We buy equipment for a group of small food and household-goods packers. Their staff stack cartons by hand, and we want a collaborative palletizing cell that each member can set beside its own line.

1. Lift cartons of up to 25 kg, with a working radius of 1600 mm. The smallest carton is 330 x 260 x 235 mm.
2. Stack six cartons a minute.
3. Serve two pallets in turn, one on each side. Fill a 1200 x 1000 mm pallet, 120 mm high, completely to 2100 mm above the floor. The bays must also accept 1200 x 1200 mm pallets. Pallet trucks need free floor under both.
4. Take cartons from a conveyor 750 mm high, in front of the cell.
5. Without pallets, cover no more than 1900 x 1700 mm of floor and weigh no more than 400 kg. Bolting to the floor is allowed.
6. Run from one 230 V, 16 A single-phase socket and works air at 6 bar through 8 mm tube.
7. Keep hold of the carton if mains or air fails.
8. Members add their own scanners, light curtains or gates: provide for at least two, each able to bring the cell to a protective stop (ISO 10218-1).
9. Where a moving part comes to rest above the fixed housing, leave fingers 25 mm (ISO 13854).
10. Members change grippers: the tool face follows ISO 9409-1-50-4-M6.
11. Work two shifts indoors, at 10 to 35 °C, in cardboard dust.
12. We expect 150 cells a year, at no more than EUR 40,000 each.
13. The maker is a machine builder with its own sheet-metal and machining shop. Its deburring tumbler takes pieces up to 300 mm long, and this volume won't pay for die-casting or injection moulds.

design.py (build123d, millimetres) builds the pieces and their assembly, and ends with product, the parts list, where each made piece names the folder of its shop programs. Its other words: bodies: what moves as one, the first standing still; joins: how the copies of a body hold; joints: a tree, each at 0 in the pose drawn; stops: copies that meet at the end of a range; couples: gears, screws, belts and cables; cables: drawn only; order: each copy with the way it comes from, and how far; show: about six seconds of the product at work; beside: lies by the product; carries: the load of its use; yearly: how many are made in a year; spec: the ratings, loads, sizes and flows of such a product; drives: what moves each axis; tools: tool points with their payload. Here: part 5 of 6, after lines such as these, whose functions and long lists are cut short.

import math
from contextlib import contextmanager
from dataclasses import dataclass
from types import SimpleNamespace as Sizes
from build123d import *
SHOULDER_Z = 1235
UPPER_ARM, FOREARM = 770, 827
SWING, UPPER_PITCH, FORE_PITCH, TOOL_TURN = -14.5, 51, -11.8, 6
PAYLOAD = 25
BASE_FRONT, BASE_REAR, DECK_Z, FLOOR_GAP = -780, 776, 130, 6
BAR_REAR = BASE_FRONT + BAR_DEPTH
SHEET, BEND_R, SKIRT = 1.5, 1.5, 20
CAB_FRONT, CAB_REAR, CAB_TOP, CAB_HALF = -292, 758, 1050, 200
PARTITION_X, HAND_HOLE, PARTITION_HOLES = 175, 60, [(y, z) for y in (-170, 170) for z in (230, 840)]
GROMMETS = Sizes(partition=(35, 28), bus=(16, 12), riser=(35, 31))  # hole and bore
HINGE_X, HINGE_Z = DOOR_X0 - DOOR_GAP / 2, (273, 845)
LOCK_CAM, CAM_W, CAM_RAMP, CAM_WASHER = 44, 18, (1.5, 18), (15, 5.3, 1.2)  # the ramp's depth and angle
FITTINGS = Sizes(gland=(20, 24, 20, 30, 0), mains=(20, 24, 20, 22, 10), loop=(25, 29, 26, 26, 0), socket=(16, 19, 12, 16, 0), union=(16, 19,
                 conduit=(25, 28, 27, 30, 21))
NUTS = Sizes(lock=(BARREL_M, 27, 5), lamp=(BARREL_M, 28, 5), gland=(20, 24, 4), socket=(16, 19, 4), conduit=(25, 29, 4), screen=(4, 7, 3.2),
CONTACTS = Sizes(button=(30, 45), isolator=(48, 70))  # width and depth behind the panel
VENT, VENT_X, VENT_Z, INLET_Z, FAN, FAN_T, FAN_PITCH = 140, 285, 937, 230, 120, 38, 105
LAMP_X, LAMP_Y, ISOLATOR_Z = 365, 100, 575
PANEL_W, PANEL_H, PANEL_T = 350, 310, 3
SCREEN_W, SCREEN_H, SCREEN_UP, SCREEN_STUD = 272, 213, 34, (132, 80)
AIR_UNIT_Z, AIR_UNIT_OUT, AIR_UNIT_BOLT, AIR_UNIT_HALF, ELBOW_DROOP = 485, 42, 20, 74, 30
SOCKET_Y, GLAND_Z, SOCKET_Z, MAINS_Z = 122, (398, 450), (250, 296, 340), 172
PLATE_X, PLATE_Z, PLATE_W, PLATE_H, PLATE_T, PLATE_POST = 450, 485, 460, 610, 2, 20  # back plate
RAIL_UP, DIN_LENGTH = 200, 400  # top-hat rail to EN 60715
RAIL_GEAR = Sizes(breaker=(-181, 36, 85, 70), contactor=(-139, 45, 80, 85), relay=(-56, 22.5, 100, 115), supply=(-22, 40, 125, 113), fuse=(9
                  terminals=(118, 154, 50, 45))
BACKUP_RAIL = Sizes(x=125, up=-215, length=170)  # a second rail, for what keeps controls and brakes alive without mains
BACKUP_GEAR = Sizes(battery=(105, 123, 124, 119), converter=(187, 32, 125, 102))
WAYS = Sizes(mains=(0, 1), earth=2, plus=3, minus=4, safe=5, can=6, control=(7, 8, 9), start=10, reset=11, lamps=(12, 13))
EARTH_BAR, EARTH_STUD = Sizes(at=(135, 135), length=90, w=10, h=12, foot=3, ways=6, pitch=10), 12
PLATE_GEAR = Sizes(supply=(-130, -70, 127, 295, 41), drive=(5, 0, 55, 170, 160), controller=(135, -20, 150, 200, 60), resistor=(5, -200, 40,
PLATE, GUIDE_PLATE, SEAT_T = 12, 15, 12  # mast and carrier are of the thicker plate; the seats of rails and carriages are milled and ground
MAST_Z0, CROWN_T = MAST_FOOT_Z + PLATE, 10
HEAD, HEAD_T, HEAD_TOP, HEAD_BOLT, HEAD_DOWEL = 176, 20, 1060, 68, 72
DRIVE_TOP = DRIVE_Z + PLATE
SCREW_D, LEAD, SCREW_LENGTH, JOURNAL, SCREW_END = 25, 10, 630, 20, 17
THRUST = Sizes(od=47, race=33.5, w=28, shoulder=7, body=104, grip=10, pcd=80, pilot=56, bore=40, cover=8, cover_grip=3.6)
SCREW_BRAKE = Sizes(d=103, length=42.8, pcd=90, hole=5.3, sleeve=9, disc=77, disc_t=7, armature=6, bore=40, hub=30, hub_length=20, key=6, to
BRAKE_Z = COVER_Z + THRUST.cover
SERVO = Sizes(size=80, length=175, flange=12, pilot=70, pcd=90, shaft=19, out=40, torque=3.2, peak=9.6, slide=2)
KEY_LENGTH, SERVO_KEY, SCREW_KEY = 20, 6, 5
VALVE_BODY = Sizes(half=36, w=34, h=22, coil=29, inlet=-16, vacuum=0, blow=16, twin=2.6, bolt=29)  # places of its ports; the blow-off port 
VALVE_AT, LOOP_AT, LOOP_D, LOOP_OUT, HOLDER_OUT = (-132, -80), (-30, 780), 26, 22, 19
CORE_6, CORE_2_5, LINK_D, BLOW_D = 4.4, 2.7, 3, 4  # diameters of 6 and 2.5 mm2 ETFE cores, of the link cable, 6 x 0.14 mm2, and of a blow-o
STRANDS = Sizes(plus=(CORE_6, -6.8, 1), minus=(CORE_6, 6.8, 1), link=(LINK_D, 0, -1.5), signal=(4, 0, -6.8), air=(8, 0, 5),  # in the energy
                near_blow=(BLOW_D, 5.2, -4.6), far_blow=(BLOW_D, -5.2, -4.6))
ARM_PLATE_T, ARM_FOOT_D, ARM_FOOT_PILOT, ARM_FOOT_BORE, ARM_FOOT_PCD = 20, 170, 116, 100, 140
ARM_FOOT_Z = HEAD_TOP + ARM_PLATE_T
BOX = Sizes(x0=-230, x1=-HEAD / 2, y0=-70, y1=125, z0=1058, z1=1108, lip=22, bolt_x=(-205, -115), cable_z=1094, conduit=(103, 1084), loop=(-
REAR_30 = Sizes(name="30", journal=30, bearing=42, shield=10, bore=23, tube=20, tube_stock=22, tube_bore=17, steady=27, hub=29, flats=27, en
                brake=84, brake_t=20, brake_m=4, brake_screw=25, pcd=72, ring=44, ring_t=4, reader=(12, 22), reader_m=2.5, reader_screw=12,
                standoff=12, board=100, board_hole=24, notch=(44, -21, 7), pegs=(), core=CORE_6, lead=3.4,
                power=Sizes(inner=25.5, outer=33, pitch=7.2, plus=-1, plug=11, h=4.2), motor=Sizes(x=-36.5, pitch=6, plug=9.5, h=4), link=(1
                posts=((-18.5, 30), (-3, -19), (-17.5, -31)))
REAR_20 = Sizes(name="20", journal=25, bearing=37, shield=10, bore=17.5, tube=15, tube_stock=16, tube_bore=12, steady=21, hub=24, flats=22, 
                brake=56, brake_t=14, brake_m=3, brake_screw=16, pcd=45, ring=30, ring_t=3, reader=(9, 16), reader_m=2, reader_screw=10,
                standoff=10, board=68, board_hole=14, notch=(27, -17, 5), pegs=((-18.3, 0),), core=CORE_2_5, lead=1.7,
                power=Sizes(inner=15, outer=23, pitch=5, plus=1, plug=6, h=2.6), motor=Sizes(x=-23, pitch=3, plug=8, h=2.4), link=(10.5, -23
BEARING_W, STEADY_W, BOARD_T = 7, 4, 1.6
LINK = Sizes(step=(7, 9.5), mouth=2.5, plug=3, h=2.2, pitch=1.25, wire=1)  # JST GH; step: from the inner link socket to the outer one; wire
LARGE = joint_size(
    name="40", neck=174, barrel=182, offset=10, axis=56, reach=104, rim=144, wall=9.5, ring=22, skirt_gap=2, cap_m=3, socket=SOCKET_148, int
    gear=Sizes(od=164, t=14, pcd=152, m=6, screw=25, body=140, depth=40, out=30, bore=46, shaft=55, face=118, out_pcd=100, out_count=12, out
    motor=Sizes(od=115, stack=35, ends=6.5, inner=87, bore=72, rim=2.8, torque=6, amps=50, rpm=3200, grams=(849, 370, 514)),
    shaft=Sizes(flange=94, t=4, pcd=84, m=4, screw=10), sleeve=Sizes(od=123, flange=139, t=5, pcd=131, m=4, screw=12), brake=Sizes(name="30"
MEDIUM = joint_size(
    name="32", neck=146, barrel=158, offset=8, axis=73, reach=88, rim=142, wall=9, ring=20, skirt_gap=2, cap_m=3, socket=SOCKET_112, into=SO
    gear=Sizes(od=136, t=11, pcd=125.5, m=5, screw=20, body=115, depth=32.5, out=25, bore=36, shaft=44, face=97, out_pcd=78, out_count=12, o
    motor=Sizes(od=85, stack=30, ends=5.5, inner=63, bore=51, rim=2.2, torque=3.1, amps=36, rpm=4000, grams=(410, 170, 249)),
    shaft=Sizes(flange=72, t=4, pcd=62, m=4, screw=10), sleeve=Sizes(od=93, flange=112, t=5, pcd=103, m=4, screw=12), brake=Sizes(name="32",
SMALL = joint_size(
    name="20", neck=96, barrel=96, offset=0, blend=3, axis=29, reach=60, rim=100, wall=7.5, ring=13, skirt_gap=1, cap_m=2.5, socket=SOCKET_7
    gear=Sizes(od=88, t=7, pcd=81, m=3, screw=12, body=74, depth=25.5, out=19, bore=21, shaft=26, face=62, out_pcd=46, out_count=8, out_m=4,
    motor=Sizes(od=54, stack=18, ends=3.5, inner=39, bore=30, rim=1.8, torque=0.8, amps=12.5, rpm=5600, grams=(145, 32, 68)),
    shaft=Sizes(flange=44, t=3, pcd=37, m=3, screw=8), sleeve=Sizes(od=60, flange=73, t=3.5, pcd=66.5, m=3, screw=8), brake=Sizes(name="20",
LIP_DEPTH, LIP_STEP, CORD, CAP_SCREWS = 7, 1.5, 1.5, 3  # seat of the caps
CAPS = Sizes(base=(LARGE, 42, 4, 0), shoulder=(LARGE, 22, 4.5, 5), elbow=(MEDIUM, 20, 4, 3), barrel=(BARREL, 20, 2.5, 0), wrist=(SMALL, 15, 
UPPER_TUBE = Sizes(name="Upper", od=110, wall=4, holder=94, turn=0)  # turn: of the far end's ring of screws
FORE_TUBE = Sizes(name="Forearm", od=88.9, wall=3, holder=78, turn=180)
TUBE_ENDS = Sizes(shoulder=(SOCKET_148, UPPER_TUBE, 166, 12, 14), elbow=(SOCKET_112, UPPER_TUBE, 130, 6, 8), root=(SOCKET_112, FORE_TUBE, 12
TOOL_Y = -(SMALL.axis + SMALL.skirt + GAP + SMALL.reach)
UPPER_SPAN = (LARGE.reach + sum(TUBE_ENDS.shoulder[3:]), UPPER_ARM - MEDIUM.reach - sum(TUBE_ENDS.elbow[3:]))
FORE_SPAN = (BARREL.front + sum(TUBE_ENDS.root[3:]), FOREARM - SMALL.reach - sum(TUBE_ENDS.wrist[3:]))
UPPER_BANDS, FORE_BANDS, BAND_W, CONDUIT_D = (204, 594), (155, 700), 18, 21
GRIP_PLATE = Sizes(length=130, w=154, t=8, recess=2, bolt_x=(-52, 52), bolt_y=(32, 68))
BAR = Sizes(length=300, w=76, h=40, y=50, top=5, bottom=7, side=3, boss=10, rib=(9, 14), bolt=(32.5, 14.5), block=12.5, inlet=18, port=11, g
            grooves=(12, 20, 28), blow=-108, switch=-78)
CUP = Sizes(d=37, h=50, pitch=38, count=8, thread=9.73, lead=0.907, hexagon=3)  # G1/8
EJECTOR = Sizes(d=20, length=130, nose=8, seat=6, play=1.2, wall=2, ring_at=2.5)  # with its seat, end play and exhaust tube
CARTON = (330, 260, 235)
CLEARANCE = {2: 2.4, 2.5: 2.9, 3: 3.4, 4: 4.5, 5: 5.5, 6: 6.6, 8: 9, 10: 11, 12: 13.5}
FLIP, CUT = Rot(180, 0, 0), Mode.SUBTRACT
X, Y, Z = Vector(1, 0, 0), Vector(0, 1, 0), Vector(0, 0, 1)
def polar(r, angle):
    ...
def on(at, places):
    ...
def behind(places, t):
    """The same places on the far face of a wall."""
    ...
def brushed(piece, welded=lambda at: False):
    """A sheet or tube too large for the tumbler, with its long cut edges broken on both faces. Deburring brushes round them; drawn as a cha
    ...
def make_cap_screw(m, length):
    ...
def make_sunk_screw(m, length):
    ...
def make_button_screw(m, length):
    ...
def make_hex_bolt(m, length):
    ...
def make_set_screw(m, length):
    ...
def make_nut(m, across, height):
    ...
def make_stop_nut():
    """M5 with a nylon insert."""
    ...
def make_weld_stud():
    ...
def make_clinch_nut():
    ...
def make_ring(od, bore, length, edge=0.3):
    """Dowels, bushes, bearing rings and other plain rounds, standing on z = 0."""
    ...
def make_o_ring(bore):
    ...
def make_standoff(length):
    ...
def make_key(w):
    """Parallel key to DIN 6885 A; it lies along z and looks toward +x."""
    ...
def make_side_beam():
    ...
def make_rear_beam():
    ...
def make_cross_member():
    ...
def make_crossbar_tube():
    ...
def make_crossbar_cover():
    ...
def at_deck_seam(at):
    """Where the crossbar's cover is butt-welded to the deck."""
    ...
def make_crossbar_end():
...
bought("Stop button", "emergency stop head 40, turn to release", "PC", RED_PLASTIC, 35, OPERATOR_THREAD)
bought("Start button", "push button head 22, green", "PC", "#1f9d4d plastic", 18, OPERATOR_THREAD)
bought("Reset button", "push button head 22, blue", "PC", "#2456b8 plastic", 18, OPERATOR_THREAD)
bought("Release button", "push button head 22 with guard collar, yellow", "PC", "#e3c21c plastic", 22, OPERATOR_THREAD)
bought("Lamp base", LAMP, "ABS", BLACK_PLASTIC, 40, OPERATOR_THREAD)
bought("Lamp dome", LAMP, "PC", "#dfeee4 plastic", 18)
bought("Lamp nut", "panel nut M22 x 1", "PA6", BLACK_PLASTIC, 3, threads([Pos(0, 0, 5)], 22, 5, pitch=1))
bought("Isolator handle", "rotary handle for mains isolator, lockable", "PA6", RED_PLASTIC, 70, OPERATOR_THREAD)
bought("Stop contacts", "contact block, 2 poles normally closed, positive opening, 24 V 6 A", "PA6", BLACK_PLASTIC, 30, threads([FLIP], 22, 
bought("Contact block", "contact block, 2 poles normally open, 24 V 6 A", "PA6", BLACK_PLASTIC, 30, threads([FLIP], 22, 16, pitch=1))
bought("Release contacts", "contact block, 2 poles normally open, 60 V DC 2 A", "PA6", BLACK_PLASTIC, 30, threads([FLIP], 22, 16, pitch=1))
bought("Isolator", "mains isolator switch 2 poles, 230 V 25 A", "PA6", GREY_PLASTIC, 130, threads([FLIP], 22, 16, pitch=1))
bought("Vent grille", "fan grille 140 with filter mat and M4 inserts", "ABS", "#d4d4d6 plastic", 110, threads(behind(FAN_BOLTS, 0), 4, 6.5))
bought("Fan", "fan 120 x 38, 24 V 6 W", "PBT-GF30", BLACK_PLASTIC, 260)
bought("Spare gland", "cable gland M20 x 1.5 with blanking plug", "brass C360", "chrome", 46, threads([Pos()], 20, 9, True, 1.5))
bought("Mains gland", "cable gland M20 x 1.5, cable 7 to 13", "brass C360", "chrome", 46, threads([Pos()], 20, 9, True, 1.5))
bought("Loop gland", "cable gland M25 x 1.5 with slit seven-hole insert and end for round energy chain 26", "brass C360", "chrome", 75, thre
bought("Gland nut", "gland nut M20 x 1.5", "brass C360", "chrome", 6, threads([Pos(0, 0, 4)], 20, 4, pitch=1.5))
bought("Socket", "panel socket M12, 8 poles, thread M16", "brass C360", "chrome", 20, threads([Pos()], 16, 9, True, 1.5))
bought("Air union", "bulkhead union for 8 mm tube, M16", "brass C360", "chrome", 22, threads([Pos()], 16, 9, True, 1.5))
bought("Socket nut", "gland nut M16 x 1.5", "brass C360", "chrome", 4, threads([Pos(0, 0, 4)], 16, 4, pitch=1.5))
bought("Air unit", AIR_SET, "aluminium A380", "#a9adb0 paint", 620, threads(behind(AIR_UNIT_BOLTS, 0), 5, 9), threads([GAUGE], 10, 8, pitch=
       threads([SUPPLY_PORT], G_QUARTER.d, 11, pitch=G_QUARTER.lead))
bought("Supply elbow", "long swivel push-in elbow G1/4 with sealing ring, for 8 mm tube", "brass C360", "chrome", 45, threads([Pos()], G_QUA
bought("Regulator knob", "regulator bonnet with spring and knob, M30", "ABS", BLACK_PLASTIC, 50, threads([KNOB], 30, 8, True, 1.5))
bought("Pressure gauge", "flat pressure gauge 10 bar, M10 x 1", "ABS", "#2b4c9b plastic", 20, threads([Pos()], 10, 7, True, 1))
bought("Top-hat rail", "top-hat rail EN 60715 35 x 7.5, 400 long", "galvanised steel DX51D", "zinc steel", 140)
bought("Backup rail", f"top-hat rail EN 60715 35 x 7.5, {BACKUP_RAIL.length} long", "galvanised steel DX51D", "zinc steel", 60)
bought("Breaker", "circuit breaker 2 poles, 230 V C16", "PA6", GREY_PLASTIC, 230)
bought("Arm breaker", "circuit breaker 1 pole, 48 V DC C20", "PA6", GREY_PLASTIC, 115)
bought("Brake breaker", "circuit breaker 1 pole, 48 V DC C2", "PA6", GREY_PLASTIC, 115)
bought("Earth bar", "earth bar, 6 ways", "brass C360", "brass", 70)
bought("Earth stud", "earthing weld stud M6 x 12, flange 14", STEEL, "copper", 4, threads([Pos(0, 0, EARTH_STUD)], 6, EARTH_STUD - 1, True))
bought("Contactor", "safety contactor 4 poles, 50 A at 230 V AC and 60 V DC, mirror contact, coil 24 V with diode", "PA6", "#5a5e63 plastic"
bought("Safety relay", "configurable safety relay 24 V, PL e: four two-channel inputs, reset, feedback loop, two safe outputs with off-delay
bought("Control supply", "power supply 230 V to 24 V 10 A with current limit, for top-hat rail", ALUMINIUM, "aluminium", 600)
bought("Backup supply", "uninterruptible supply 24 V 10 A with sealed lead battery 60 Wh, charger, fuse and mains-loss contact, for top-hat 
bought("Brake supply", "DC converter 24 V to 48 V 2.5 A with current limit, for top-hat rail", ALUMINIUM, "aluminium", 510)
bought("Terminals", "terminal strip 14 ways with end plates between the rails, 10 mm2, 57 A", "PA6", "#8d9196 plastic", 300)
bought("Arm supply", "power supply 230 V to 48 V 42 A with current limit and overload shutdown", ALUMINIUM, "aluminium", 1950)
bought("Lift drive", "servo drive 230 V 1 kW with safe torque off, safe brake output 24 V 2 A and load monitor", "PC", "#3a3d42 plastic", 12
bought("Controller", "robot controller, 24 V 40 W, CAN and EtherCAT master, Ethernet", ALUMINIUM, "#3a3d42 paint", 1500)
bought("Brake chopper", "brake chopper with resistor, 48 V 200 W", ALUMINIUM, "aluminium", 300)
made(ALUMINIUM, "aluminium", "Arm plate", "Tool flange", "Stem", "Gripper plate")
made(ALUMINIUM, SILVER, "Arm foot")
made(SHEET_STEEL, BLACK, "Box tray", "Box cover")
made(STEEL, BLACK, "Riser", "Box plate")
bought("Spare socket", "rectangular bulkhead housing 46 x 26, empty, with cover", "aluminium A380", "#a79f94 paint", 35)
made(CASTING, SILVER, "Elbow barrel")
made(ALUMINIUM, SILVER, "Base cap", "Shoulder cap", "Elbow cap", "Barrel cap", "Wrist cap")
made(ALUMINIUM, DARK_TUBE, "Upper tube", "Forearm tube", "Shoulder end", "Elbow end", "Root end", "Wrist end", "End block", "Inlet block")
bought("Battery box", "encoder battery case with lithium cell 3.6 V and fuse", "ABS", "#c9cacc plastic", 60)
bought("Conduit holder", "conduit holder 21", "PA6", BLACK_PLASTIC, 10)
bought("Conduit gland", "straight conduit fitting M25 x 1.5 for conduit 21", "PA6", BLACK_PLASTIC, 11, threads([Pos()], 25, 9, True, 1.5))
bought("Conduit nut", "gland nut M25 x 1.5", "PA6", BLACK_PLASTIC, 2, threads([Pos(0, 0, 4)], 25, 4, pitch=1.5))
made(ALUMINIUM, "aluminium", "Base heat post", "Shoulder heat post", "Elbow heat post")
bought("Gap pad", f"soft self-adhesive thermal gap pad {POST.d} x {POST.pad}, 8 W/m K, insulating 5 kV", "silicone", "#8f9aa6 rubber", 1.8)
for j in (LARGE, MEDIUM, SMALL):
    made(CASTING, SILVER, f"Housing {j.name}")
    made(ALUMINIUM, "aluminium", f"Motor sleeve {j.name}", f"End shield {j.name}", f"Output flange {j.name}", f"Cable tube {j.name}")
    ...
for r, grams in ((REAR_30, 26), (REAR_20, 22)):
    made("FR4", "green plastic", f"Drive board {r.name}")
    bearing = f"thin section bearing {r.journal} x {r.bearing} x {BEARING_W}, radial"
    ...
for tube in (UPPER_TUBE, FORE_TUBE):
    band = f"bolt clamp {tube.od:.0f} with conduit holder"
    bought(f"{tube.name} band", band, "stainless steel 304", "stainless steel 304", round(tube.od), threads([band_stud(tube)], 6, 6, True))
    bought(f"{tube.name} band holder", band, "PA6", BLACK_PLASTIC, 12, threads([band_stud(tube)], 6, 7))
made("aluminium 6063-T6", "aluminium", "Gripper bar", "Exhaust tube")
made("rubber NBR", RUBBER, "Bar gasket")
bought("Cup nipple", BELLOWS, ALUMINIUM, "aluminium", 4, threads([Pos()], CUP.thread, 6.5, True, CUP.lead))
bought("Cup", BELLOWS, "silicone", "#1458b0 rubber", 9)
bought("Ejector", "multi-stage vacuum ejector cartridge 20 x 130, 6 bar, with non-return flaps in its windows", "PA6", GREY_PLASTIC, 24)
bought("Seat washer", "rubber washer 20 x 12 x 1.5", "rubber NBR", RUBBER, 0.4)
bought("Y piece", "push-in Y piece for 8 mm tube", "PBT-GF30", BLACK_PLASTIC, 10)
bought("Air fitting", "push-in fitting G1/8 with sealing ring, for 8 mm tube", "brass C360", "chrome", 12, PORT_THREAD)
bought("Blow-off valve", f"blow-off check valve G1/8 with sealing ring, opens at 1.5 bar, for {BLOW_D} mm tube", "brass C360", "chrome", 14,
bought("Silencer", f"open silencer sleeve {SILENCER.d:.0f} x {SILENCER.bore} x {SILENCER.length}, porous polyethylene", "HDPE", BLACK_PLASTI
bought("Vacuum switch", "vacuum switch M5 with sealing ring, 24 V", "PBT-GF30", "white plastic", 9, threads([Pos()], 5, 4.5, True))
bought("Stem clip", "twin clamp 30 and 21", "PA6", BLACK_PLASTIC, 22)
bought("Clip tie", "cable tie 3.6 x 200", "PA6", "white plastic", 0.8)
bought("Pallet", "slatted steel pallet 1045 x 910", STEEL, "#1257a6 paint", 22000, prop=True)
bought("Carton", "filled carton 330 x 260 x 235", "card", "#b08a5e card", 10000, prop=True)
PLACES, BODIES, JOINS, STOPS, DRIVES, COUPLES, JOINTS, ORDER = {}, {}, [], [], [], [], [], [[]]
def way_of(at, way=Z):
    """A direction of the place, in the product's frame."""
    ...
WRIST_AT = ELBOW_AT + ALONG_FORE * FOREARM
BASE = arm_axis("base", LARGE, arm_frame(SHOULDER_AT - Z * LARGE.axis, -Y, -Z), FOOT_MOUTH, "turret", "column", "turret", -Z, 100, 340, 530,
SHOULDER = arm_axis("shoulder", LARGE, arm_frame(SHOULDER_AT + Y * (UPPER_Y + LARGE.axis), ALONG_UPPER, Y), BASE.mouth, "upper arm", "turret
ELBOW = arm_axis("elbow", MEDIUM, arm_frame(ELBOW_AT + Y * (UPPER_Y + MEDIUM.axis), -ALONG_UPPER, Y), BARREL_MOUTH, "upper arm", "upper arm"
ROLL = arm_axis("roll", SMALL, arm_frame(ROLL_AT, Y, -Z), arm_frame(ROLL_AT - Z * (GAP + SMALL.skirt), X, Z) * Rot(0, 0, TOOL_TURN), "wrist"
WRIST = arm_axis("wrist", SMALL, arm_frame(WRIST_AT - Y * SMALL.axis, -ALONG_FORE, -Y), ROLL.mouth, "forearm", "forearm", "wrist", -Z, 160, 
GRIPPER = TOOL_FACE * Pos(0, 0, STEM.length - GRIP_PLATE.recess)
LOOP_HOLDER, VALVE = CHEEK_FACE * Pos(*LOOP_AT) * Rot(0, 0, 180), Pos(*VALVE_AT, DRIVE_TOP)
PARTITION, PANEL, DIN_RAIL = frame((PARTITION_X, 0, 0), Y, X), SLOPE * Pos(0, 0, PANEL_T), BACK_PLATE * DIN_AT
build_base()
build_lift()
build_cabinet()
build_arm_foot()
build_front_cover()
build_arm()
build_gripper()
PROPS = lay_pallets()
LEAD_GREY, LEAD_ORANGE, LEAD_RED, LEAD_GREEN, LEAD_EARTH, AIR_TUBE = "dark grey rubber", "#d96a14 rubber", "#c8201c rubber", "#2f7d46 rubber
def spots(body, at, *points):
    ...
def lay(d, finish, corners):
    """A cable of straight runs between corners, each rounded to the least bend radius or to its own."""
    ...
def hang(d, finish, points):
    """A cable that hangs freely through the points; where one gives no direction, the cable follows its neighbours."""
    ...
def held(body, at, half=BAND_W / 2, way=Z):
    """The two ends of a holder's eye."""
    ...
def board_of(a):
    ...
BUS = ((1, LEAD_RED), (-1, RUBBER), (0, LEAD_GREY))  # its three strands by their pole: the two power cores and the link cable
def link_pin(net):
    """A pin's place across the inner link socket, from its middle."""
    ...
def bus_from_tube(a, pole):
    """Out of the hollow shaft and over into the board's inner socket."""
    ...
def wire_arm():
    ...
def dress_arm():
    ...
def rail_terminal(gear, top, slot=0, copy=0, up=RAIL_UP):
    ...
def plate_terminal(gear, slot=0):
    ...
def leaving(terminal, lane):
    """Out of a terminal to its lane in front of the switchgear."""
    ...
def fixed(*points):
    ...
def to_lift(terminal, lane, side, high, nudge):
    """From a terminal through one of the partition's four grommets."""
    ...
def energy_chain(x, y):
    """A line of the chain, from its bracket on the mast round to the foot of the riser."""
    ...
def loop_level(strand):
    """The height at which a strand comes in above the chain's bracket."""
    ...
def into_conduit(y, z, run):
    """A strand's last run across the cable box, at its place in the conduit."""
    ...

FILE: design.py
def lift_loop(strand, finish, before, after):
    """A strand that passes the cheek's upper window, follows the chain and climbs through the riser into the cable box."""
    d, x, y = strand
    chain = energy_chain(x, y)
    eye, foot, level = chain[0][1], chain[-1][1], loop_level(strand)
    last = before[-1][1]
    window = fixed((PARTITION_X - 20, last.Y, last.Z), (50 + y, last.Y, level), (30 + y, eye.Y, level)) if last.X > 0 else []
    lay(d, finish, before + window + fixed((eye.X, eye.Y, level)) + chain[1:] + spots("column", Pos(), (foot.X, foot.Y, after[0][1].Z)) + after)


def wire_cabinet():
    rail, plate = RAIL_GEAR, PLATE_GEAR
    strip_, io = (lambda way, top=False: rail_terminal(rail.terminals, top, way)), (lambda slot: plate_terminal(plate.controller, slot))
    battery, converter = ((lambda top, slot, gear=gear: rail_terminal(gear, top, slot, up=BACKUP_RAIL.up)) for gear in vars(BACKUP_GEAR).values())

    def through_contactors(pole, d, finish, source, *loads):
        """One pole of both contactors in series."""
        first, second = ([rail_terminal(rail.contactor, top, pole, copy) for top in (True, False)] for copy in (0, 1))
        return [(d, finish, source, first[0]), (d, finish, first[1], second[1])] + [(d, finish, second[0], load) for load in loads]

    links = [(6, LEAD_GREY, rail_terminal(rail.breaker, False, 1), strip_(WAYS.mains[0])),  # 230 V
             (5, LEAD_GREY, strip_(WAYS.mains[0], True), rail_terminal(rail.supply, True, 0)),
             *through_contactors(0, 6, LEAD_GREY, strip_(WAYS.mains[1], True), plate_terminal(plate.supply, -5), plate_terminal(plate.drive, -2)),
             (CORE_6, LEAD_RED, plate_terminal(plate.supply, 2), rail_terminal(rail.fuse, False)),  # 48 V for the bridges
             *through_contactors(1, CORE_6, LEAD_RED, rail_terminal(rail.fuse, True), strip_(WAYS.plus)),
             (CORE_6, RUBBER, plate_terminal(plate.supply, 5), strip_(WAYS.minus)),
             (CORE_2_5, LEAD_RED, strip_(WAYS.plus), plate_terminal(plate.resistor, -1)),
             (CORE_2_5, RUBBER, strip_(WAYS.minus), plate_terminal(plate.resistor, 1)),
             (CORE_2_5, LEAD_RED, converter(True, 0), rail_terminal(rail.safe, False)),  # 48 V for the brakes and gate drivers
             (CORE_2_5, RUBBER, converter(True, 1), strip_(WAYS.minus)),
             *through_contactors(2, 2, LEAD_RED, rail_terminal(rail.safe, True), strip_(WAYS.safe)),
             (3, LEAD_GREY, io(4), strip_(WAYS.can)),
             (2, LEAD_GREY, strip_(WAYS.can, True), strip_(WAYS.safe, True)),  # the CAN pair enters the link cable's jacket here
             (4, RUBBER, rail_terminal(rail.supply, False, 2), battery(True, 0)),  # 24 V and signals
             (4, RUBBER, battery(True, 3), strip_(WAYS.control[0])),
             (4, RUBBER, battery(False, 10), converter(False, 0)),
             (3, RUBBER, battery(True, 7), io(2)),  # mains lost
             (4, LEAD_GREY, rail_terminal(rail.relay, False, 1), io(-3)),  # the call to ramp down, and the controller's own call for a stop
             (4, RUBBER, strip_(WAYS.control[2]), io(7)),
             (4, RUBBER, strip_(WAYS.control[1]), plate_terminal(plate.drive, -1)),
             (4, RUBBER, strip_(WAYS.control[0], True), rail_terminal(rail.relay, True, 1)),
             (3, RUBBER, strip_(WAYS.start), io(5)),
             (3, RUBBER, strip_(WAYS.reset), rail_terminal(rail.relay, True, 1)),
             *[(3, RUBBER, strip_(way), io(6)) for way in WAYS.lamps],
             (3, RUBBER, rail_terminal(rail.relay, False, 0), rail_terminal(rail.contactor, False, 3)),
             (3, RUBBER, rail_terminal(rail.relay, False, 1), rail_terminal(rail.contactor, False, 3, 1)),
             (3, RUBBER, rail_terminal(rail.relay, False, 0), plate_terminal(plate.drive, -1)),
             (4, RUBBER, plate_terminal(plate.drive, 0), io(-7))]
    for k, (d, finish, start, end) in enumerate(links):
        lane = max(start[2], end[2], BACKUP_GEAR.battery[3]) + 21 + 2 * k
        lay(d, finish, leaving(start, lane) + leaving(end, lane)[::-1])
    isolator, mains = ISOLATOR * Pos(0, 0, -SHEET - CONTACTS.isolator[1]) * FLIP, GLANDS[-1]
    lay(10, RUBBER, fixed((BASE_FRONT - 60, 640, 5), (BASE_FRONT - 45, 560, DECK_Z + 12), (-520, 230, DECK_Z + 6), (CAB_FRONT - 110, SOCKET_Y, MAINS_Z)) + spots("frame", mains, (0, 0, -30))
        + fixed((-234, 174, 190), (120, 166, 230), (560, 166, 170), (620, 12, 170), (620, 12, ISOLATOR_Z - 12)) + spots("frame", isolator, (12, 12, 0)))
    lay(6, LEAD_GREY, leaving(rail_terminal(rail.breaker, True, 1), 190) + fixed((640, -12, 760)) + spots("frame", isolator, (-12, -12, 50), (-12, -12, 0)))
    stop, start, reset, release = (PANEL * at * Pos(0, 0, -PANEL_T - CONTACTS.button[1]) for at in OPERATORS)
    screen, near, far = PANEL * Pos(0, SCREEN_UP, -36), CONTACTS.button[0] / 4, -CONTACTS.button[0] / 4
    desk = [(4, RUBBER, rail_terminal(rail.relay, True, 0), stop * Pos(near, near)),
            (4, RUBBER, strip_(WAYS.start, True), start * Pos(near, near)),
            (4, RUBBER, strip_(WAYS.reset, True), reset * Pos(near, near)),
            (4, RUBBER, strip_(WAYS.control[2], True), screen),
            (5, LEAD_GREEN, io(-2), screen * Pos(-40, 0)),  # Ethernet
            (2, LEAD_RED, rail_terminal(rail.safe, True), release * Pos(near, near)),  # one pole bridges the contactors for the safe rail alone
            (2, LEAD_RED, strip_(WAYS.safe), release * Pos(near, far)),
            (3, RUBBER, io(-1), release * Pos(far, near))]
    for k, (d, finish, terminal, at) in enumerate(desk):
        lay(d, finish, leaving(terminal, 140 + 6 * k) + spots("frame", at, (0, 0, -30), (0, 0, 0)))
    for k, at in enumerate(LAMPS):
        lay(3, RUBBER, leaving(strip_(WAYS.lamps[k], True), 125) + spots("frame", at, (0, 0, -80), (0, 0, -16)))
    fan = VENTS[0] * Pos(0, 0, -SHEET - FAN_T)
    lay(3, RUBBER, leaving(strip_(WAYS.control[1], True), 130) + spots("frame", fan, (0, 0, -40), (0, 0, 0)))
    for k, (d, finish, slot) in enumerate(((8, LEAD_ORANGE, 2), (5, LEAD_GREEN, 1))):  # servo power and brake; encoder
        lay(d, finish, to_lift(plate_terminal(plate.drive, slot), 215 + 15 * k, -1, False, (-5 + 10 * k, 5))
            + fixed((-110, -175 + 10 * k, 235), (-BELT_SPAN - 7 + 14 * k, -130, DRIVE_TOP + 120), (-BELT_SPAN - 7 + 14 * k, -SERVO.size / 2 - 16, DRIVE_TOP + 120)))
    v, window = VALVE_BODY, BRAKE_Z + 28
    for side, lane, nudge in ((1, 250, (9, -4)), (-1, 254, (4, -2))):  # the valve's two coils
        coil = side * (v.half + v.coil / 2)
        lay(3, RUBBER, to_lift(io(-6), lane, -1, False, nudge) + fixed((-133 + 3 * side, nudge[0] - 170, 227 - side)) + spots("frame", VALVE, (10 * side, -45, 30), (coil, -45, 30), (coil, -11, 30)))
    lay(3, RUBBER, to_lift(io(-6), 243, -1, False, (10, 1)) + fixed((-124, -160, 231)) + spots("frame", VALVE * VALVE_TAP, (12, -8, -72), (72, -8, -72), (72, 0, 40), (0, 0, 40), (0, 0, 22)))
    way = to_lift(plate_terminal(plate.drive, 2), 208, -1, False, (0, -2))  # screw brake and belt sensor, through the cheeks' lowest windows
    lay(3, RUBBER, way + fixed((60, -170, 228), (20, -170, window), (20, -110, window), (0, -80, window), (0, -SCREW_BRAKE.d / 2, window)))
    way = to_lift(plate_terminal(plate.drive, -1), 202, 1, False, (-8, 6))
    lay(3, RUBBER, way + fixed((60, 162, 236), (20, 162, window), (20, 100, window)) + spots("frame", BELT_SENSOR, (0, 40, window), (0, 0, window), (0, 0, DRIVE_TOP + 6)))
    for k, at in enumerate(behind(on(MAST_FACE, SENSORS), SEAT_T)):
        way = to_lift(io(-5 + k), 258, -1, k, (3, -9))
        lay(3, RUBBER, way + fixed((at.position.X + 17, way[-1][1].Y, way[-1][1].Z)) + spots("frame", at, (0, 0, 17), (0, 0, 6)))
    for k, at in enumerate(SOCKETS):
        side = 1 if at.position.Y > 0 else -1
        way = to_lift(rail_terminal(rail.relay, True, k % 2) if side > 0 else io(k - 3), 266 + 5 * k, side, False, (side * (9 - 3 * (k % 3 != 1)) if side > 0 else -7 + 4 * (k % 3 - 1), 4.5 * (k % 3 - 1) if side > 0 else -5 - 2 * (k % 3)))
        lay(3.5, LEAD_GREY, way + fixed((-160, way[-1][1].Y, way[-1][1].Z), (-245, way[-1][1].Y, at.position.Z + 10)) + spots("frame", at, (0, 0, -30), (0, 0, -9)))
    lay(LOOP_D, BLACK_PLASTIC, energy_chain(0, 0))
    for (pole, finish), strand, way in zip(BUS, (STRANDS.plus, STRANDS.minus, STRANDS.link), (WAYS.plus, WAYS.minus, WAYS.safe)):
        tube = bus_from_tube(BASE, pole)
        y, z = 2.3 * pole, BOX.cable_z + (1 if pole else -3)
        foot = spots("column", Pos(), (BOX.x1 - 45, y, z), (-45, y, z), (tube[0][1].X, tube[0][1].Y, z))
        lift_loop(strand, finish, to_lift(strip_(way, True), 150 + 6 * pole, 1, True, (5 * pole - 3, 5 if pole else 0)), foot + tube)
    for side, finish, net in ((-1, RUBBER, "GND"), (1, LEAD_RED, "BACKUP")):  # the battery's leads follow the link cable to its first plug
        link = [(body, spot + Vector(way_of(board_of(BASE), X)) * link_pin(net)) for body, spot in bus_from_tube(BASE, 0)]
        x, y = link[0][1].X, link[0][1].Y
        lay(LINK.wire, finish, spots("column", Pos(0, 0, ARM_FOOT_Z - ARM_PLATE_T / 2), (side, -HEAD / 2), (side, -25), (x + 12, y, 20), (x, y, 55)) + link)
    lift_loop(STRANDS.signal, LEAD_GREY, to_lift(io(3), 140, 1, True, (4, -5)), into_conduit(-6, 0, 40))
    for strand, port, place in ((STRANDS.air, (v.vacuum, 0), (3, 0, 50)), (STRANDS.near_blow, (v.blow, -v.twin), (-3, 5, 44)), (STRANDS.far_blow, (v.blow, v.twin), (-3, -5, 44))):
        mouth, eye = (VALVE * Pos(*port, v.h + 6)).position, energy_chain(*strand[1:])[0][1]
        lift_loop(strand, AIR_TUBE, fixed(mouth, (mouth.X, mouth.Y, loop_level(strand)), (mouth.X, eye.Y, loop_level(strand))), into_conduit(*place))
    lay(8, AIR_TUBE, spots("frame", AIR_UNIT, (64, 0, AIR_UNIT_OUT), (SOCKET_Y - 12, 0, AIR_UNIT_OUT)) + spots("frame", AIR_PORT, (0, 0, -60)) + spots("frame", VALVE, (v.inlet, 0, AIR_UNIT_Z - DRIVE_TOP), (v.inlet, 0, v.h + 6)))
    leg = AIR_UNIT * SUPPLY_PORT * Pos(0, 0, 10)  # the works' air hose trails over the crossbar beside the mains cord
    edge, floor = Vector(BASE_FRONT, 440, DECK_Z + 6), Vector(BASE_FRONT - 90, 590, 5)
    landing = Vector(BAR_REAR - 20, 130, edge.Z)
    hang(8, RUBBER, [*held("frame", leg * Pos(40, 0), 10, X), *fixed((-412, 84, 395), (-450, 86, 255)),
                     *[("frame", spot, edge - landing) for spot in (landing, edge)], ("frame", floor, Y)])


def wire_earth():
    """From the mains cord to the bar, and from there to a stud on each metal piece that can be touched."""
    bar = [(EARTH_BAR.at[0] + (way - (EARTH_BAR.ways - 1) / 2) * EARTH_BAR.pitch, EARTH_BAR.at[1], EARTH_BAR.h) for way in range(EARTH_BAR.ways)]
    isolator = ISOLATOR * Pos(0, 0, -SHEET - CONTACTS.isolator[1]) * FLIP

    def to_stud(at, body="frame"):
        return spots(body, at, (0, 0, EARTH_STUD + 20), (0, 0, EARTH_STUD))

    lay(3, LEAD_EARTH, leaving(bar[5], 160) + spots("frame", isolator, (12, -12, 30), (12, -12, 0)))
    lay(3, LEAD_EARTH, leaving(bar[4], 60) + leaving(rail_terminal(RAIL_GEAR.terminals, False, WAYS.earth), 60)[::-1])
    lay(3, LEAD_EARTH, leaving(bar[3], 135) + fixed((PLATE_X, 40, 850)) + to_stud(EARTH_STUDS.cabinet))
    lay(3, LEAD_EARTH, to_lift(bar[2], 205, 1, True, (7, 4)) + fixed((150, 177, 844)) + to_stud(EARTH_STUDS.mast))
    lay(3, LEAD_EARTH, to_lift(bar[1], 212, -1, True, (-6, 5)) + fixed((-150, -176, 845), (-235, -100, 860)) + to_stud(EARTH_STUDS.cover))
    lay(3, LEAD_EARTH, leaving(bar[0], 320) + fixed((HINGE_X + 20, -140, 620), (HINGE_X + 20, -150, 500)) + spots("door", EARTH_STUDS.door, (0, 140, 32)) + to_stud(EARTH_STUDS.door, "door"))


wire_arm()
dress_arm()
wire_cabinet()
wire_earth()


def copies(piece, name):
    return [at * piece for at in PLACES[name]]


if __name__ == "__main__":
    assembly = Compound(children=[
        *copies(make_rear_beam(), "Rear beam"),  # Rear beam
        *copies(make_side_beam(), "Side beam"),  # Side beam
        *copies(make_cross_member(), "Cross member"),  # Cross member
        *copies(brushed(make_crossbar_cover(), welded=at_deck_seam), "Crossbar cover"),  # Crossbar cover
        *copies(brushed(make_crossbar_tube()), "Crossbar tube"),  # Crossbar tube
        *copies(make_crossbar_end(), "Crossbar end"),  # Crossbar end
        *copies(brushed(make_deck()), "Deck"),  # Deck
        *copies(make_mast_pad(), "Mast pad"),  # Mast pad
        *copies(make_foot_pad(), "Foot pad"),  # Foot pad
        *copies(make_foot_sole(), "Foot sole"),  # Foot sole
        *copies(make_foot_upright(), "Foot upright"),  # Foot upright
        *copies(make_mast_foot(), "Mast foot"),  # Mast foot
        *copies(make_mast(), "Mast"),  # Mast
        *copies(make_mast_cheek(), "Mast cheek"),  # Mast cheek
        *copies(make_weld_stud(), "Earth stud"),  # Earth stud
        *copies(make_rail(), "Rail"),  # Rail
        *copies(make_drive_post(), "Drive post"),  # Drive post
        *copies(make_limit_sensor(), "Limit sensor"),  # Limit sensor
        *copies(make_sensor(PLATE), "Belt sensor"),  # Belt sensor
        *copies(make_conduit_holder(LOOP_D, LOOP_OUT, 4), "Loop holder"),  # Loop holder
        *copies(make_buffer(), "Buffer"),  # Buffer
        *copies(make_stop_pad(), "Stop pad"),  # Stop pad
        *copies(make_column_floor(), "Column floor"),  # Column floor
        *copies(make_column(), "Column"),  # Column
        *copies(make_column_head(), "Column head"),  # Column head
        *copies(make_carrier(), "Carrier"),  # Carrier
        *copies(make_carriage(), "Carriage"),  # Carriage
        *copies(make_ball_screw(), "Ball screw"),  # Ball screw
        *copies(make_ball_nut(), "Ball nut"),  # Ball nut
        *copies(make_drive_plate(), "Drive plate"),  # Drive plate
        *copies(make_thrust_housing(), "Thrust housing"),  # Thrust housing
        *copies(make_ring(THRUST.od, THRUST.race + 0.1, THRUST.w), "Thrust bearing outer"),  # Thrust bearing outer
        *copies(make_ring(THRUST.race, JOURNAL, THRUST.w), "Thrust bearing inner"),  # Thrust bearing inner
        *copies(make_thrust_cover(), "Thrust cover"),  # Thrust cover
        *copies(make_bearing_spacer(), "Bearing spacer"),  # Bearing spacer
        *copies(make_slinger(), "Slinger"),  # Slinger
        *copies(make_screw_brake(), "Screw brake"),  # Screw brake
        *copies(make_screw_brake_disc(), "Screw brake disc"),  # Screw brake disc
        *copies(make_key(SCREW_BRAKE.key), "Brake key"),  # Brake key
        *copies(make_servo_case(), "Lift servo"),  # Lift servo
        *copies(make_servo_shaft(), "Lift servo shaft"),  # Lift servo shaft
        *copies(make_valve(), "Air valve"),  # Air valve
        *copies(make_lock_nut(), "Lock nut"),  # Lock nut

        *copies(make_key(SERVO_KEY), "Servo key"),  # Servo key
        *copies(make_servo_pulley(), "Servo pulley"),  # Servo pulley
        *copies(make_key(SCREW_KEY), "Screw key"),  # Screw key
        *copies(make_screw_pulley(), "Screw pulley"),  # Screw pulley
        *copies(make_belt(), "Belt"),  # Belt
        *copies(make_mast_crown(), "Mast crown"),  # Mast crown
        *copies(brushed(make_roof_well()), "Roof well"),  # Roof well
        *copies(brushed(make_cabinet_side(1)), "Vent side"),  # Vent side
        *copies(make_plate_post(), "Plate post"),  # Plate post
        *copies(brushed(make_cabinet_back()), "Cabinet back"),  # Cabinet back
        *copies(make_partition(), "Partition"),  # Partition
        *copies(brushed(make_cabinet_side(-1)), "Door side"),  # Door side
        *copies(make_door_stop(), "Door stop"),  # Door stop
        *copies(make_door_foam(), "Door foam"),  # Door foam
        *copies(make_grommet(*GROMMETS.partition), "Partition grommet"),  # Partition grommet
        *copies(make_grommet(HAND_HOLE, 0), "Blind grommet"),  # Blind grommet
        *copies(make_fan(), "Fan"),  # Fan
        *copies(make_vent_grille(), "Vent grille"),  # Vent grille
        *copies(make_lamp_base(), "Lamp base"),  # Lamp base
        *copies(make_lamp_dome(), "Lamp dome"),  # Lamp dome
        *copies(make_nut(*NUTS.lamp), "Lamp nut"),  # Lamp nut
        *copies(make_isolator_handle(), "Isolator handle"),  # Isolator handle
        *copies(make_contact_block(*CONTACTS.isolator), "Isolator"),  # Isolator
        *copies(make_back_plate(), "Back plate"),  # Back plate
        *copies(make_earth_bar(), "Earth bar"),  # Earth bar
        *copies(make_din_rail(DIN_LENGTH), "Top-hat rail"),  # Top-hat rail
        *copies(make_din_rail(BACKUP_RAIL.length), "Backup rail"),  # Backup rail
        *copies(make_rail_unit(*BACKUP_GEAR.battery), "Backup supply"),  # Backup supply
        *copies(make_rail_unit(*BACKUP_GEAR.converter), "Brake supply"),  # Brake supply
        *copies(make_rail_unit(*RAIL_GEAR.breaker), "Breaker"),  # Breaker
        *copies(make_rail_unit(*RAIL_GEAR.contactor), "Contactor"),  # Contactor
        *copies(make_rail_unit(*RAIL_GEAR.relay), "Safety relay"),  # Safety relay
        *copies(make_rail_unit(*RAIL_GEAR.supply), "Control supply"),  # Control supply
        *copies(make_rail_unit(*RAIL_GEAR.fuse), "Arm breaker"),  # Arm breaker
        *copies(make_rail_unit(*RAIL_GEAR.safe), "Brake breaker"),  # Brake breaker
        *copies(make_rail_unit(*RAIL_GEAR.terminals), "Terminals"),  # Terminals
        *copies(make_plate_unit(*PLATE_GEAR.supply), "Arm supply"),  # Arm supply
        *copies(make_plate_unit(*PLATE_GEAR.drive), "Lift drive"),  # Lift drive
        *copies(make_plate_unit(*PLATE_GEAR.controller), "Controller"),  # Controller
        *copies(make_plate_unit(*PLATE_GEAR.resistor), "Brake chopper"),  # Brake chopper
        *copies(brushed(make_door()), "Door"),  # Door
        *copies(make_lock_barrel(), "Lock barrel"),  # Lock barrel
        *copies(make_lock_spindle(), "Lock spindle"),  # Lock spindle
        *copies(make_nut(*NUTS.lock), "Lock barrel nut"),  # Lock barrel nut
        *copies(make_hinge_leaf(1), "Door leaf"),  # Door leaf
        *copies(make_hinge_leaf(-1), "Frame leaf"),  # Frame leaf
        *copies(make_lock_cam(), "Lock cam"),  # Lock cam
        *copies(make_ring(*CAM_WASHER, 0), "Cam washer"),  # Cam washer
        *copies(make_panel_plate(), "Panel plate"),  # Panel plate
        *copies(make_touch_screen(), "Touch screen"),  # Touch screen
        *copies(make_stop_button(), "Stop button"),  # Stop button
        *copies(make_contact_block(*CONTACTS.button), "Stop contacts"),  # Stop contacts
        *copies(make_push_button(), "Start button"),  # Start button
        *copies(make_contact_block(*CONTACTS.button), "Contact block"),  # Contact block
        *copies(make_push_button(), "Reset button"),  # Reset button
        *copies(make_guarded_button(), "Release button"),  # Release button
        *copies(make_contact_block(*CONTACTS.button), "Release contacts"),  # Release contacts
        *copies(brushed(make_middle_panel(-1)), "Near panel"),  # Near panel
        *copies(brushed(make_middle_panel(1)), "Far panel"),  # Far panel
        *copies(brushed(make_front_cover()), "Front cover"),  # Front cover
        *copies(brushed(make_front_skirt()), "Front skirt"),  # Front skirt
        *copies(brushed(make_front_roof()), "Front roof"),  # Front roof
        *copies(make_wall_fitting(*FITTINGS.gland), "Spare gland"),  # Spare gland
        *copies(make_nut(*NUTS.gland), "Gland nut"),  # Gland nut
        *copies(make_wall_fitting(*FITTINGS.mains), "Mains gland"),  # Mains gland
        *copies(make_wall_fitting(*FITTINGS.socket), "Socket"),  # Socket
        *copies(make_nut(*NUTS.socket), "Socket nut"),  # Socket nut
        *copies(make_wall_fitting(*FITTINGS.union), "Air union"),  # Air union
        *copies(make_air_unit(), "Air unit"),  # Air unit
        *copies(make_regulator_knob(), "Regulator knob"),  # Regulator knob
        *copies(make_pressure_gauge(), "Pressure gauge"),  # Pressure gauge
        *copies(make_supply_elbow(), "Supply elbow"),  # Supply elbow
        *copies(make_arm_plate(), "Arm plate"),  # Arm plate
        *copies(make_arm_foot(), "Arm foot"),  # Arm foot
        *copies(make_battery_box(), "Battery box"),  # Battery box
        *copies(make_conduit_holder(CONDUIT_D, HOLDER_OUT, CLEARANCE[5]), "Conduit holder"),  # Conduit holder
        *copies(make_box_tray(), "Box tray"),  # Box tray
        *copies(make_loop_gland(), "Loop gland"),  # Loop gland
        *copies(make_riser(), "Riser"),  # Riser
        *copies(make_grommet(*GROMMETS.riser, CROWN_T), "Riser grommet"),  # Riser grommet
        *copies(make_grommet(*GROMMETS.bus), "Bus grommet"),  # Bus grommet
        *copies(make_wall_fitting(*FITTINGS.conduit), "Conduit gland"),  # Conduit gland
        *copies(make_nut(*NUTS.conduit), "Conduit nut"),  # Conduit nut
        *copies(make_box_cover(), "Box cover"),  # Box cover
        *copies(make_box_plate(), "Box plate"),  # Box plate
        *copies(make_spare_socket(), "Spare socket"),  # Spare socket
        *copies(make_housing(LARGE), "Housing 40"),  # Housing 40
        *copies(make_reducer_case(SHOULDER.size), "Shoulder reducer"),  # Shoulder reducer
        *copies(make_reducer_output(SHOULDER.size), "Shoulder reducer output"),  # Shoulder reducer output
        *copies(make_wave_generator(SHOULDER.size), "Shoulder wave generator"),  # Shoulder wave generator
        *copies(make_rotor_shaft(LARGE), "Rotor shaft 40"),  # Rotor shaft 40
        *copies(make_rotor(LARGE), "Rotor 40"),  # Rotor 40
        *copies(make_motor_sleeve(LARGE), "Motor sleeve 40"),  # Motor sleeve 40
        *copies(make_lead_bush(LARGE), "Lead bush 40"),  # Lead bush 40
        *copies(make_stator(LARGE), "Stator 40"),  # Stator 40
        *copies(make_windings(LARGE), "Windings 40"),  # Windings 40
        *copies(make_end_shield(LARGE), "End shield 40"),  # End shield 40
        *copies(make_bearing_ring(REAR_30.bearing, REAR_30.journal, BEARING_W, True), "Bearing outer 30"),  # Bearing outer 30
        *copies(make_bearing_ring(REAR_30.bearing, REAR_30.journal, BEARING_W, False), "Bearing inner 30"),  # Bearing inner 30
        *copies(make_wave_washer(REAR_30), "Wave washer 30"),  # Wave washer 30
        *copies(make_bearing_ring(REAR_30.steady, REAR_30.tube, STEADY_W, True), "Steady outer 30"),  # Steady outer 30
        *copies(make_bearing_ring(REAR_30.steady, REAR_30.tube, STEADY_W, False), "Steady inner 30"),  # Steady inner 30
        *copies(make_brake(REAR_30), "Brake 30"),  # Brake 30
        *copies(make_brake_disc(REAR_30), "Brake disc 30"),  # Brake disc 30
        *copies(make_brake(REAR_30), "Brake 32"),  # Brake 32
        *copies(make_brake_disc(REAR_30), "Brake disc 32"),  # Brake disc 32
        *copies(make_encoder_ring(REAR_30, REAR_30.end), "Motor ring 30"),  # Motor ring 30
        *copies(make_output_flange(LARGE), "Output flange 40"),  # Output flange 40
        *copies(make_cable_tube(LARGE), "Cable tube 40"),  # Cable tube 40
        *copies(make_joint_seal(LARGE), "Joint seal 40"),  # Joint seal 40
        *copies(make_encoder_ring(REAR_30, REAR_30.tube - 1), "Output ring 30"),  # Output ring 30
        *copies(make_encoder_reader(REAR_30), "Encoder reader 30"),  # Encoder reader 30
        *copies(make_standoff(REAR_30.standoff), "Standoff 30"),  # Standoff 30
        *copies(make_drive_board(REAR_30), "Drive board 30"),  # Drive board 30
        *copies(make_link_tube(UPPER_TUBE, UPPER_SPAN), "Upper tube"),  # Upper tube
        *copies(make_band(UPPER_TUBE), "Upper band"),  # Upper band
        *copies(make_band_holder(UPPER_TUBE), "Upper band holder"),  # Upper band holder
        *copies(make_tube_end(*TUBE_ENDS.shoulder), "Shoulder end"),  # Shoulder end
        *copies(make_tube_end(*TUBE_ENDS.elbow), "Elbow end"),  # Elbow end
        *copies(make_housing(MEDIUM), "Housing 32"),  # Housing 32
        *copies(make_reducer_case(ELBOW.size), "Elbow reducer"),  # Elbow reducer
        *copies(make_reducer_output(ELBOW.size), "Elbow reducer output"),  # Elbow reducer output
        *copies(make_wave_generator(ELBOW.size), "Elbow wave generator"),  # Elbow wave generator
        *copies(make_rotor_shaft(MEDIUM), "Rotor shaft 32"),  # Rotor shaft 32
        *copies(make_rotor(MEDIUM), "Rotor 32"),  # Rotor 32
        *copies(make_motor_sleeve(MEDIUM), "Motor sleeve 32"),  # Motor sleeve 32
        *copies(make_lead_bush(MEDIUM), "Lead bush 32"),  # Lead bush 32
        *copies(make_stator(MEDIUM), "Stator 32"),  # Stator 32
        *copies(make_windings(MEDIUM), "Windings 32"),  # Windings 32
        *copies(make_end_shield(MEDIUM), "End shield 32"),  # End shield 32
        *copies(make_output_flange(MEDIUM), "Output flange 32"),  # Output flange 32
        *copies(make_cable_tube(MEDIUM), "Cable tube 32"),  # Cable tube 32
        *copies(make_joint_seal(MEDIUM), "Joint seal 32"),  # Joint seal 32
        *copies(make_reducer_case(BASE.size), "Base reducer"),  # Base reducer
        *copies(make_reducer_output(BASE.size), "Base reducer output"),  # Base reducer output
        *copies(make_wave_generator(BASE.size), "Base wave generator"),  # Base wave generator
        *copies(make_elbow_barrel(), "Elbow barrel"),  # Elbow barrel
        *copies(make_link_tube(FORE_TUBE, FORE_SPAN), "Forearm tube"),  # Forearm tube
        *copies(make_band(FORE_TUBE), "Forearm band"),  # Forearm band
        *copies(make_band_holder(FORE_TUBE), "Forearm band holder"),  # Forearm band holder
        *copies(make_tube_end(*TUBE_ENDS.root), "Root end"),  # Root end
        *copies(make_tube_end(*TUBE_ENDS.wrist), "Wrist end"),  # Wrist end
        *copies(make_housing(SMALL), "Housing 20"),  # Housing 20
        *copies(make_reducer_case(WRIST.size), "Wrist reducer"),  # Wrist reducer
        *copies(make_reducer_output(WRIST.size), "Wrist reducer output"),  # Wrist reducer output
        *copies(make_wave_generator(WRIST.size), "Wrist wave generator"),  # Wrist wave generator
        *copies(make_rotor_shaft(SMALL), "Rotor shaft 20"),  # Rotor shaft 20
        *copies(make_rotor(SMALL), "Rotor 20"),  # Rotor 20
        *copies(make_motor_sleeve(SMALL), "Motor sleeve 20"),  # Motor sleeve 20
        *copies(make_lead_bush(SMALL), "Lead bush 20"),  # Lead bush 20
        *copies(make_stator(SMALL), "Stator 20"),  # Stator 20
        *copies(make_windings(SMALL), "Windings 20"),  # Windings 20
        *copies(make_end_shield(SMALL), "End shield 20"),  # End shield 20
        *copies(make_bearing_ring(REAR_20.bearing, REAR_20.journal, BEARING_W, True), "Bearing outer 20"),  # Bearing outer 20
        *copies(make_bearing_ring(REAR_20.bearing, REAR_20.journal, BEARING_W, False), "Bearing inner 20"),  # Bearing inner 20
        *copies(make_wave_washer(REAR_20), "Wave washer 20"),  # Wave washer 20
        *copies(make_bearing_ring(REAR_20.steady, REAR_20.tube, STEADY_W, True), "Steady outer 20"),  # Steady outer 20
        *copies(make_bearing_ring(REAR_20.steady, REAR_20.tube, STEADY_W, False), "Steady inner 20"),  # Steady inner 20
        *copies(make_brake(REAR_20), "Brake 20"),  # Brake 20
        *copies(make_brake_disc(REAR_20), "Brake disc 20"),  # Brake disc 20
        *copies(make_encoder_ring(REAR_20, REAR_20.end), "Motor ring 20"),  # Motor ring 20
        *copies(make_output_flange(SMALL), "Output flange 20"),  # Output flange 20
        *copies(make_cable_tube(SMALL), "Cable tube 20"),  # Cable tube 20
        *copies(make_joint_seal(SMALL), "Joint seal 20"),  # Joint seal 20
        *copies(make_encoder_ring(REAR_20, REAR_20.tube - 1), "Output ring 20"),  # Output ring 20
        *copies(make_encoder_reader(REAR_20), "Encoder reader 20"),  # Encoder reader 20
        *copies(make_standoff(REAR_20.standoff), "Standoff 20"),  # Standoff 20
        *copies(make_drive_board(REAR_20), "Drive board 20"),  # Drive board 20
        *copies(make_reducer_case(ROLL.size), "Roll reducer"),  # Roll reducer
        *copies(make_reducer_output(ROLL.size), "Roll reducer output"),  # Roll reducer output
        *copies(make_wave_generator(ROLL.size), "Roll wave generator"),  # Roll wave generator
        *copies(make_tool_flange(), "Tool flange"),  # Tool flange
        *copies(make_cap(*CAPS.base), "Base cap"),  # Base cap
        *copies(make_cap(*CAPS.shoulder), "Shoulder cap"),  # Shoulder cap
        *copies(make_cap(*CAPS.elbow), "Elbow cap"),  # Elbow cap
        *copies(make_cap(*CAPS.wrist), "Wrist cap"),  # Wrist cap
        *copies(make_cap(*CAPS.barrel), "Barrel cap"),  # Barrel cap
        *copies(make_heat_post(*CAPS.base), "Base heat post"),  # Base heat post
        *copies(make_heat_post(*CAPS.shoulder), "Shoulder heat post"),  # Shoulder heat post
        *copies(make_heat_post(*CAPS.elbow), "Elbow heat post"),  # Elbow heat post
        *copies(make_gap_pad(), "Gap pad"),  # Gap pad
        *copies(make_stem(), "Stem"),  # Stem
        *copies(make_stem_clip(), "Stem clip"),  # Stem clip
        *copies(make_clip_tie(), "Clip tie"),  # Clip tie
        *copies(make_y_piece(), "Y piece"),  # Y piece
        *copies(make_gripper_plate(), "Gripper plate"),  # Gripper plate
        *copies(make_gripper_bar(), "Gripper bar"),  # Gripper bar
        *copies(make_bar_gasket(), "Bar gasket"),  # Bar gasket
        *copies(make_end_block(), "End block"),  # End block
        *copies(make_exhaust_tube(), "Exhaust tube"),  # Exhaust tube
        *copies(make_ejector(), "Ejector"),  # Ejector
        *copies(make_inlet_block(), "Inlet block"),  # Inlet block
        *copies(make_ring(EJECTOR.d, 12, CORD, 0), "Seat washer"),  # Seat washer
        *copies(make_air_fitting(), "Air fitting"),  # Air fitting
        *copies(make_blow_off_valve(), "Blow-off valve"),  # Blow-off valve
        *copies(make_silencer(), "Silencer"),  # Silencer
        *copies(make_air_switch(), "Vacuum switch"),  # Vacuum switch
        *copies(make_air_switch(), "Pressure switch"),  # Pressure switch
        *copies(make_cup_nipple(), "Cup nipple"),  # Cup nipple
        *copies(make_cup(), "Cup"),  # Cup
        *copies(make_pallet(), "Pallet"),  # Pallet
        *copies(make_carton(), "Carton"),  # Carton
        *copies(make_button_screw(3, 6), "Button screw M3x6"),  # Button screw M3x6
        *copies(make_button_screw(4, 6), "Button screw M4x6"),  # Button screw M4x6
        *copies(make_button_screw(4, 8), "Button screw M4x8"),  # Button screw M4x8
        *copies(make_button_screw(5, 10), "Button screw M5x10"),  # Button screw M5x10
        *copies(make_button_screw(5, 12), "Button screw M5x12"),  # Button screw M5x12
        *copies(make_cap_screw(2, 10), "Cap screw M2x10"),  # Cap screw M2x10
        *copies(make_cap_screw(2.5, 10), "Cap screw M2.5x10"),  # Cap screw M2.5x10
        *copies(make_cap_screw(2.5, 12), "Cap screw M2.5x12"),  # Cap screw M2.5x12
        *copies(make_cap_screw(3, 8), "Cap screw M3x8"),  # Cap screw M3x8
        *copies(make_cap_screw(3, 10), "Cap screw M3x10"),  # Cap screw M3x10
        *copies(make_cap_screw(3, 12), "Cap screw M3x12"),  # Cap screw M3x12
        *copies(make_cap_screw(3, 16), "Cap screw M3x16"),  # Cap screw M3x16
        *copies(make_cap_screw(4, 10), "Cap screw M4x10"),  # Cap screw M4x10
        *copies(make_cap_screw(4, 12), "Cap screw M4x12"),  # Cap screw M4x12
        *copies(make_cap_screw(4, 16), "Cap screw M4x16"),  # Cap screw M4x16
        *copies(make_cap_screw(4, 25), "Cap screw M4x25"),  # Cap screw M4x25
        *copies(make_cap_screw(4, 30), "Cap screw M4x30"),  # Cap screw M4x30
        *copies(make_cap_screw(4, 45), "Cap screw M4x45"),  # Cap screw M4x45
        *copies(make_cap_screw(5, 16), "Cap screw M5x16"),  # Cap screw M5x16
        *copies(make_cap_screw(5, 20), "Cap screw M5x20"),  # Cap screw M5x20
        *copies(make_cap_screw(5, 35), "Cap screw M5x35"),  # Cap screw M5x35
        *copies(make_cap_screw(5, 50), "Cap screw M5x50"),  # Cap screw M5x50
        *copies(make_cap_screw(6, 12), "Cap screw M6x12"),  # Cap screw M6x12
        *copies(make_cap_screw(6, 16), "Cap screw M6x16"),  # Cap screw M6x16
        *copies(make_cap_screw(6, 20), "Cap screw M6x20"),  # Cap screw M6x20
        *copies(make_cap_screw(6, 25), "Cap screw M6x25"),  # Cap screw M6x25
        *copies(make_cap_screw(6, 30), "Cap screw M6x30"),  # Cap screw M6x30
        *copies(make_cap_screw(8, 20), "Cap screw M8x20"),  # Cap screw M8x20
        *copies(make_cap_screw(8, 25), "Cap screw M8x25"),  # Cap screw M8x25
        *copies(make_cap_screw(8, 65), "Cap screw M8x65"),  # Cap screw M8x65
        *copies(make_cap_screw(10, 25), "Cap screw M10x25"),  # Cap screw M10x25
        *copies(make_cap_screw(12, 35), "Cap screw M12x35"),  # Cap screw M12x35
        *copies(make_clinch_nut(), "Clinch nut M4"),  # Clinch nut M4
        *copies(make_ring(6, 0, 16), "Dowel 6x16"),  # Dowel 6x16
        *copies(make_ring(8, 0, 30), "Dowel 8x30"),  # Dowel 8x30
        *copies(make_hex_bolt(5, 10), "Hexagon bolt M5x10"),  # Hexagon bolt M5x10
        *copies(make_hex_bolt(8, 20), "Hexagon bolt M8x20"),  # Hexagon bolt M8x20
        *copies(make_nut(*NUTS.screen), "Nut M4"),  # Nut M4
        *copies(make_nut(*NUTS.earth), "Nut M6"),  # Nut M6
        *copies(make_o_ring(13), "O-ring 13"),  # O-ring 13
        *copies(make_o_ring(17), "O-ring 17"),  # O-ring 17
        *copies(make_o_ring(81), "O-ring 81"),  # O-ring 81
        *copies(make_o_ring(132), "O-ring 132"),  # O-ring 132
        *copies(make_o_ring(140), "O-ring 140"),  # O-ring 140
        *copies(make_o_ring(163), "O-ring 163"),  # O-ring 163
        *copies(make_set_screw(5, 5), "Set screw M5x5"),  # Set screw M5x5
        *copies(make_stop_nut(), "Stop nut M5"),  # Stop nut M5
        *copies(make_sunk_screw(3, 8), "Sunk screw M3x8"),  # Sunk screw M3x8
        *copies(make_sunk_screw(4, 10), "Sunk screw M4x10"),  # Sunk screw M4x10
        *copies(make_sunk_screw(4, 12), "Sunk screw M4x12"),  # Sunk screw M4x12
        *copies(make_sunk_screw(5, 20), "Sunk screw M5x20"),  # Sunk screw M5x20
        *copies(make_sunk_screw(6, 20), "Sunk screw M6x20"),  # Sunk screw M6x20
        *copies(make_sunk_screw(8, 20), "Sunk screw M8x20"),  # Sunk screw M8x20
        *copies(make_ring(10, 5.3, 1, 0), "Washer M5"),  # Washer M5
    ])

# ================================================================ At work
# Level cups reach 1520 from the lift axis at the first layer and 1420 at a stack of 2100: all of a pallet of 1200 x 800, but not the far corner carton of 1200 x 1200
CUP_LIPS = (GRIPPER * Pos(0, 0, GRIP_PLATE.t + BAR.h + CUP.hexagon + CUP.h)).position
CONVEYOR = (-1250, 0, 750 + CARTON[2])  # top of a carton that waits in front of the crossbar


def cups_at(x, y, z, lift=0, turn=0):
    """Joint values that hold the cups level at a point, with the bars turned from the x axis by 'turn'."""
    out, rise = math.sqrt(x * x + y * y - TOOL_Y ** 2), z + WRIST_AT.Z - CUP_LIPS.Z - SHOULDER_Z - lift
    swing, span = math.degrees(math.atan2(-y, -x) + math.atan2(TOOL_Y, out)), math.hypot(out, rise)
    upper = math.degrees(math.atan2(rise, out) + math.acos((UPPER_ARM ** 2 + span ** 2 - FOREARM ** 2) / (2 * UPPER_ARM * span)))
    fore = math.degrees(math.atan2(rise - polar(UPPER_ARM, upper)[1], out - polar(UPPER_ARM, upper)[0]))
    values = {"lift": lift, "base": swing - SWING, "shoulder": upper - UPPER_PITCH, "elbow": fore - upper - FORE_PITCH + UPPER_PITCH, "wrist": FORE_PITCH - fore, "roll": turn - swing - TOOL_TURN}
    return {joint: round(value, 1) for joint, value in values.items()}


product = {
    "name": "Collaborative carton palletizer 25 kg",
    "yearly": 150,

    "pieces": BILL,
    "bodies": BODIES,
    "joins": JOINS,  # the screws of lift, joints, links and gripper also get thread locker
    "joints": JOINTS,
    "stops": STOPS,  # the lift creeps over its last 30 mm; on the stop pads, 3 below the buffers, fingers still have their room in the roof's well
    "couples": COUPLES,
    "drives": DRIVES,
    "tools": [{"on": "Gripper plate-1", "at": tuple(CUP_LIPS), "payload_kg": PAYLOAD}],
    "carries": [{"on": ["Gripper bar-1", "Gripper bar-2"], "newtons": round(9.81 * PAYLOAD)}],
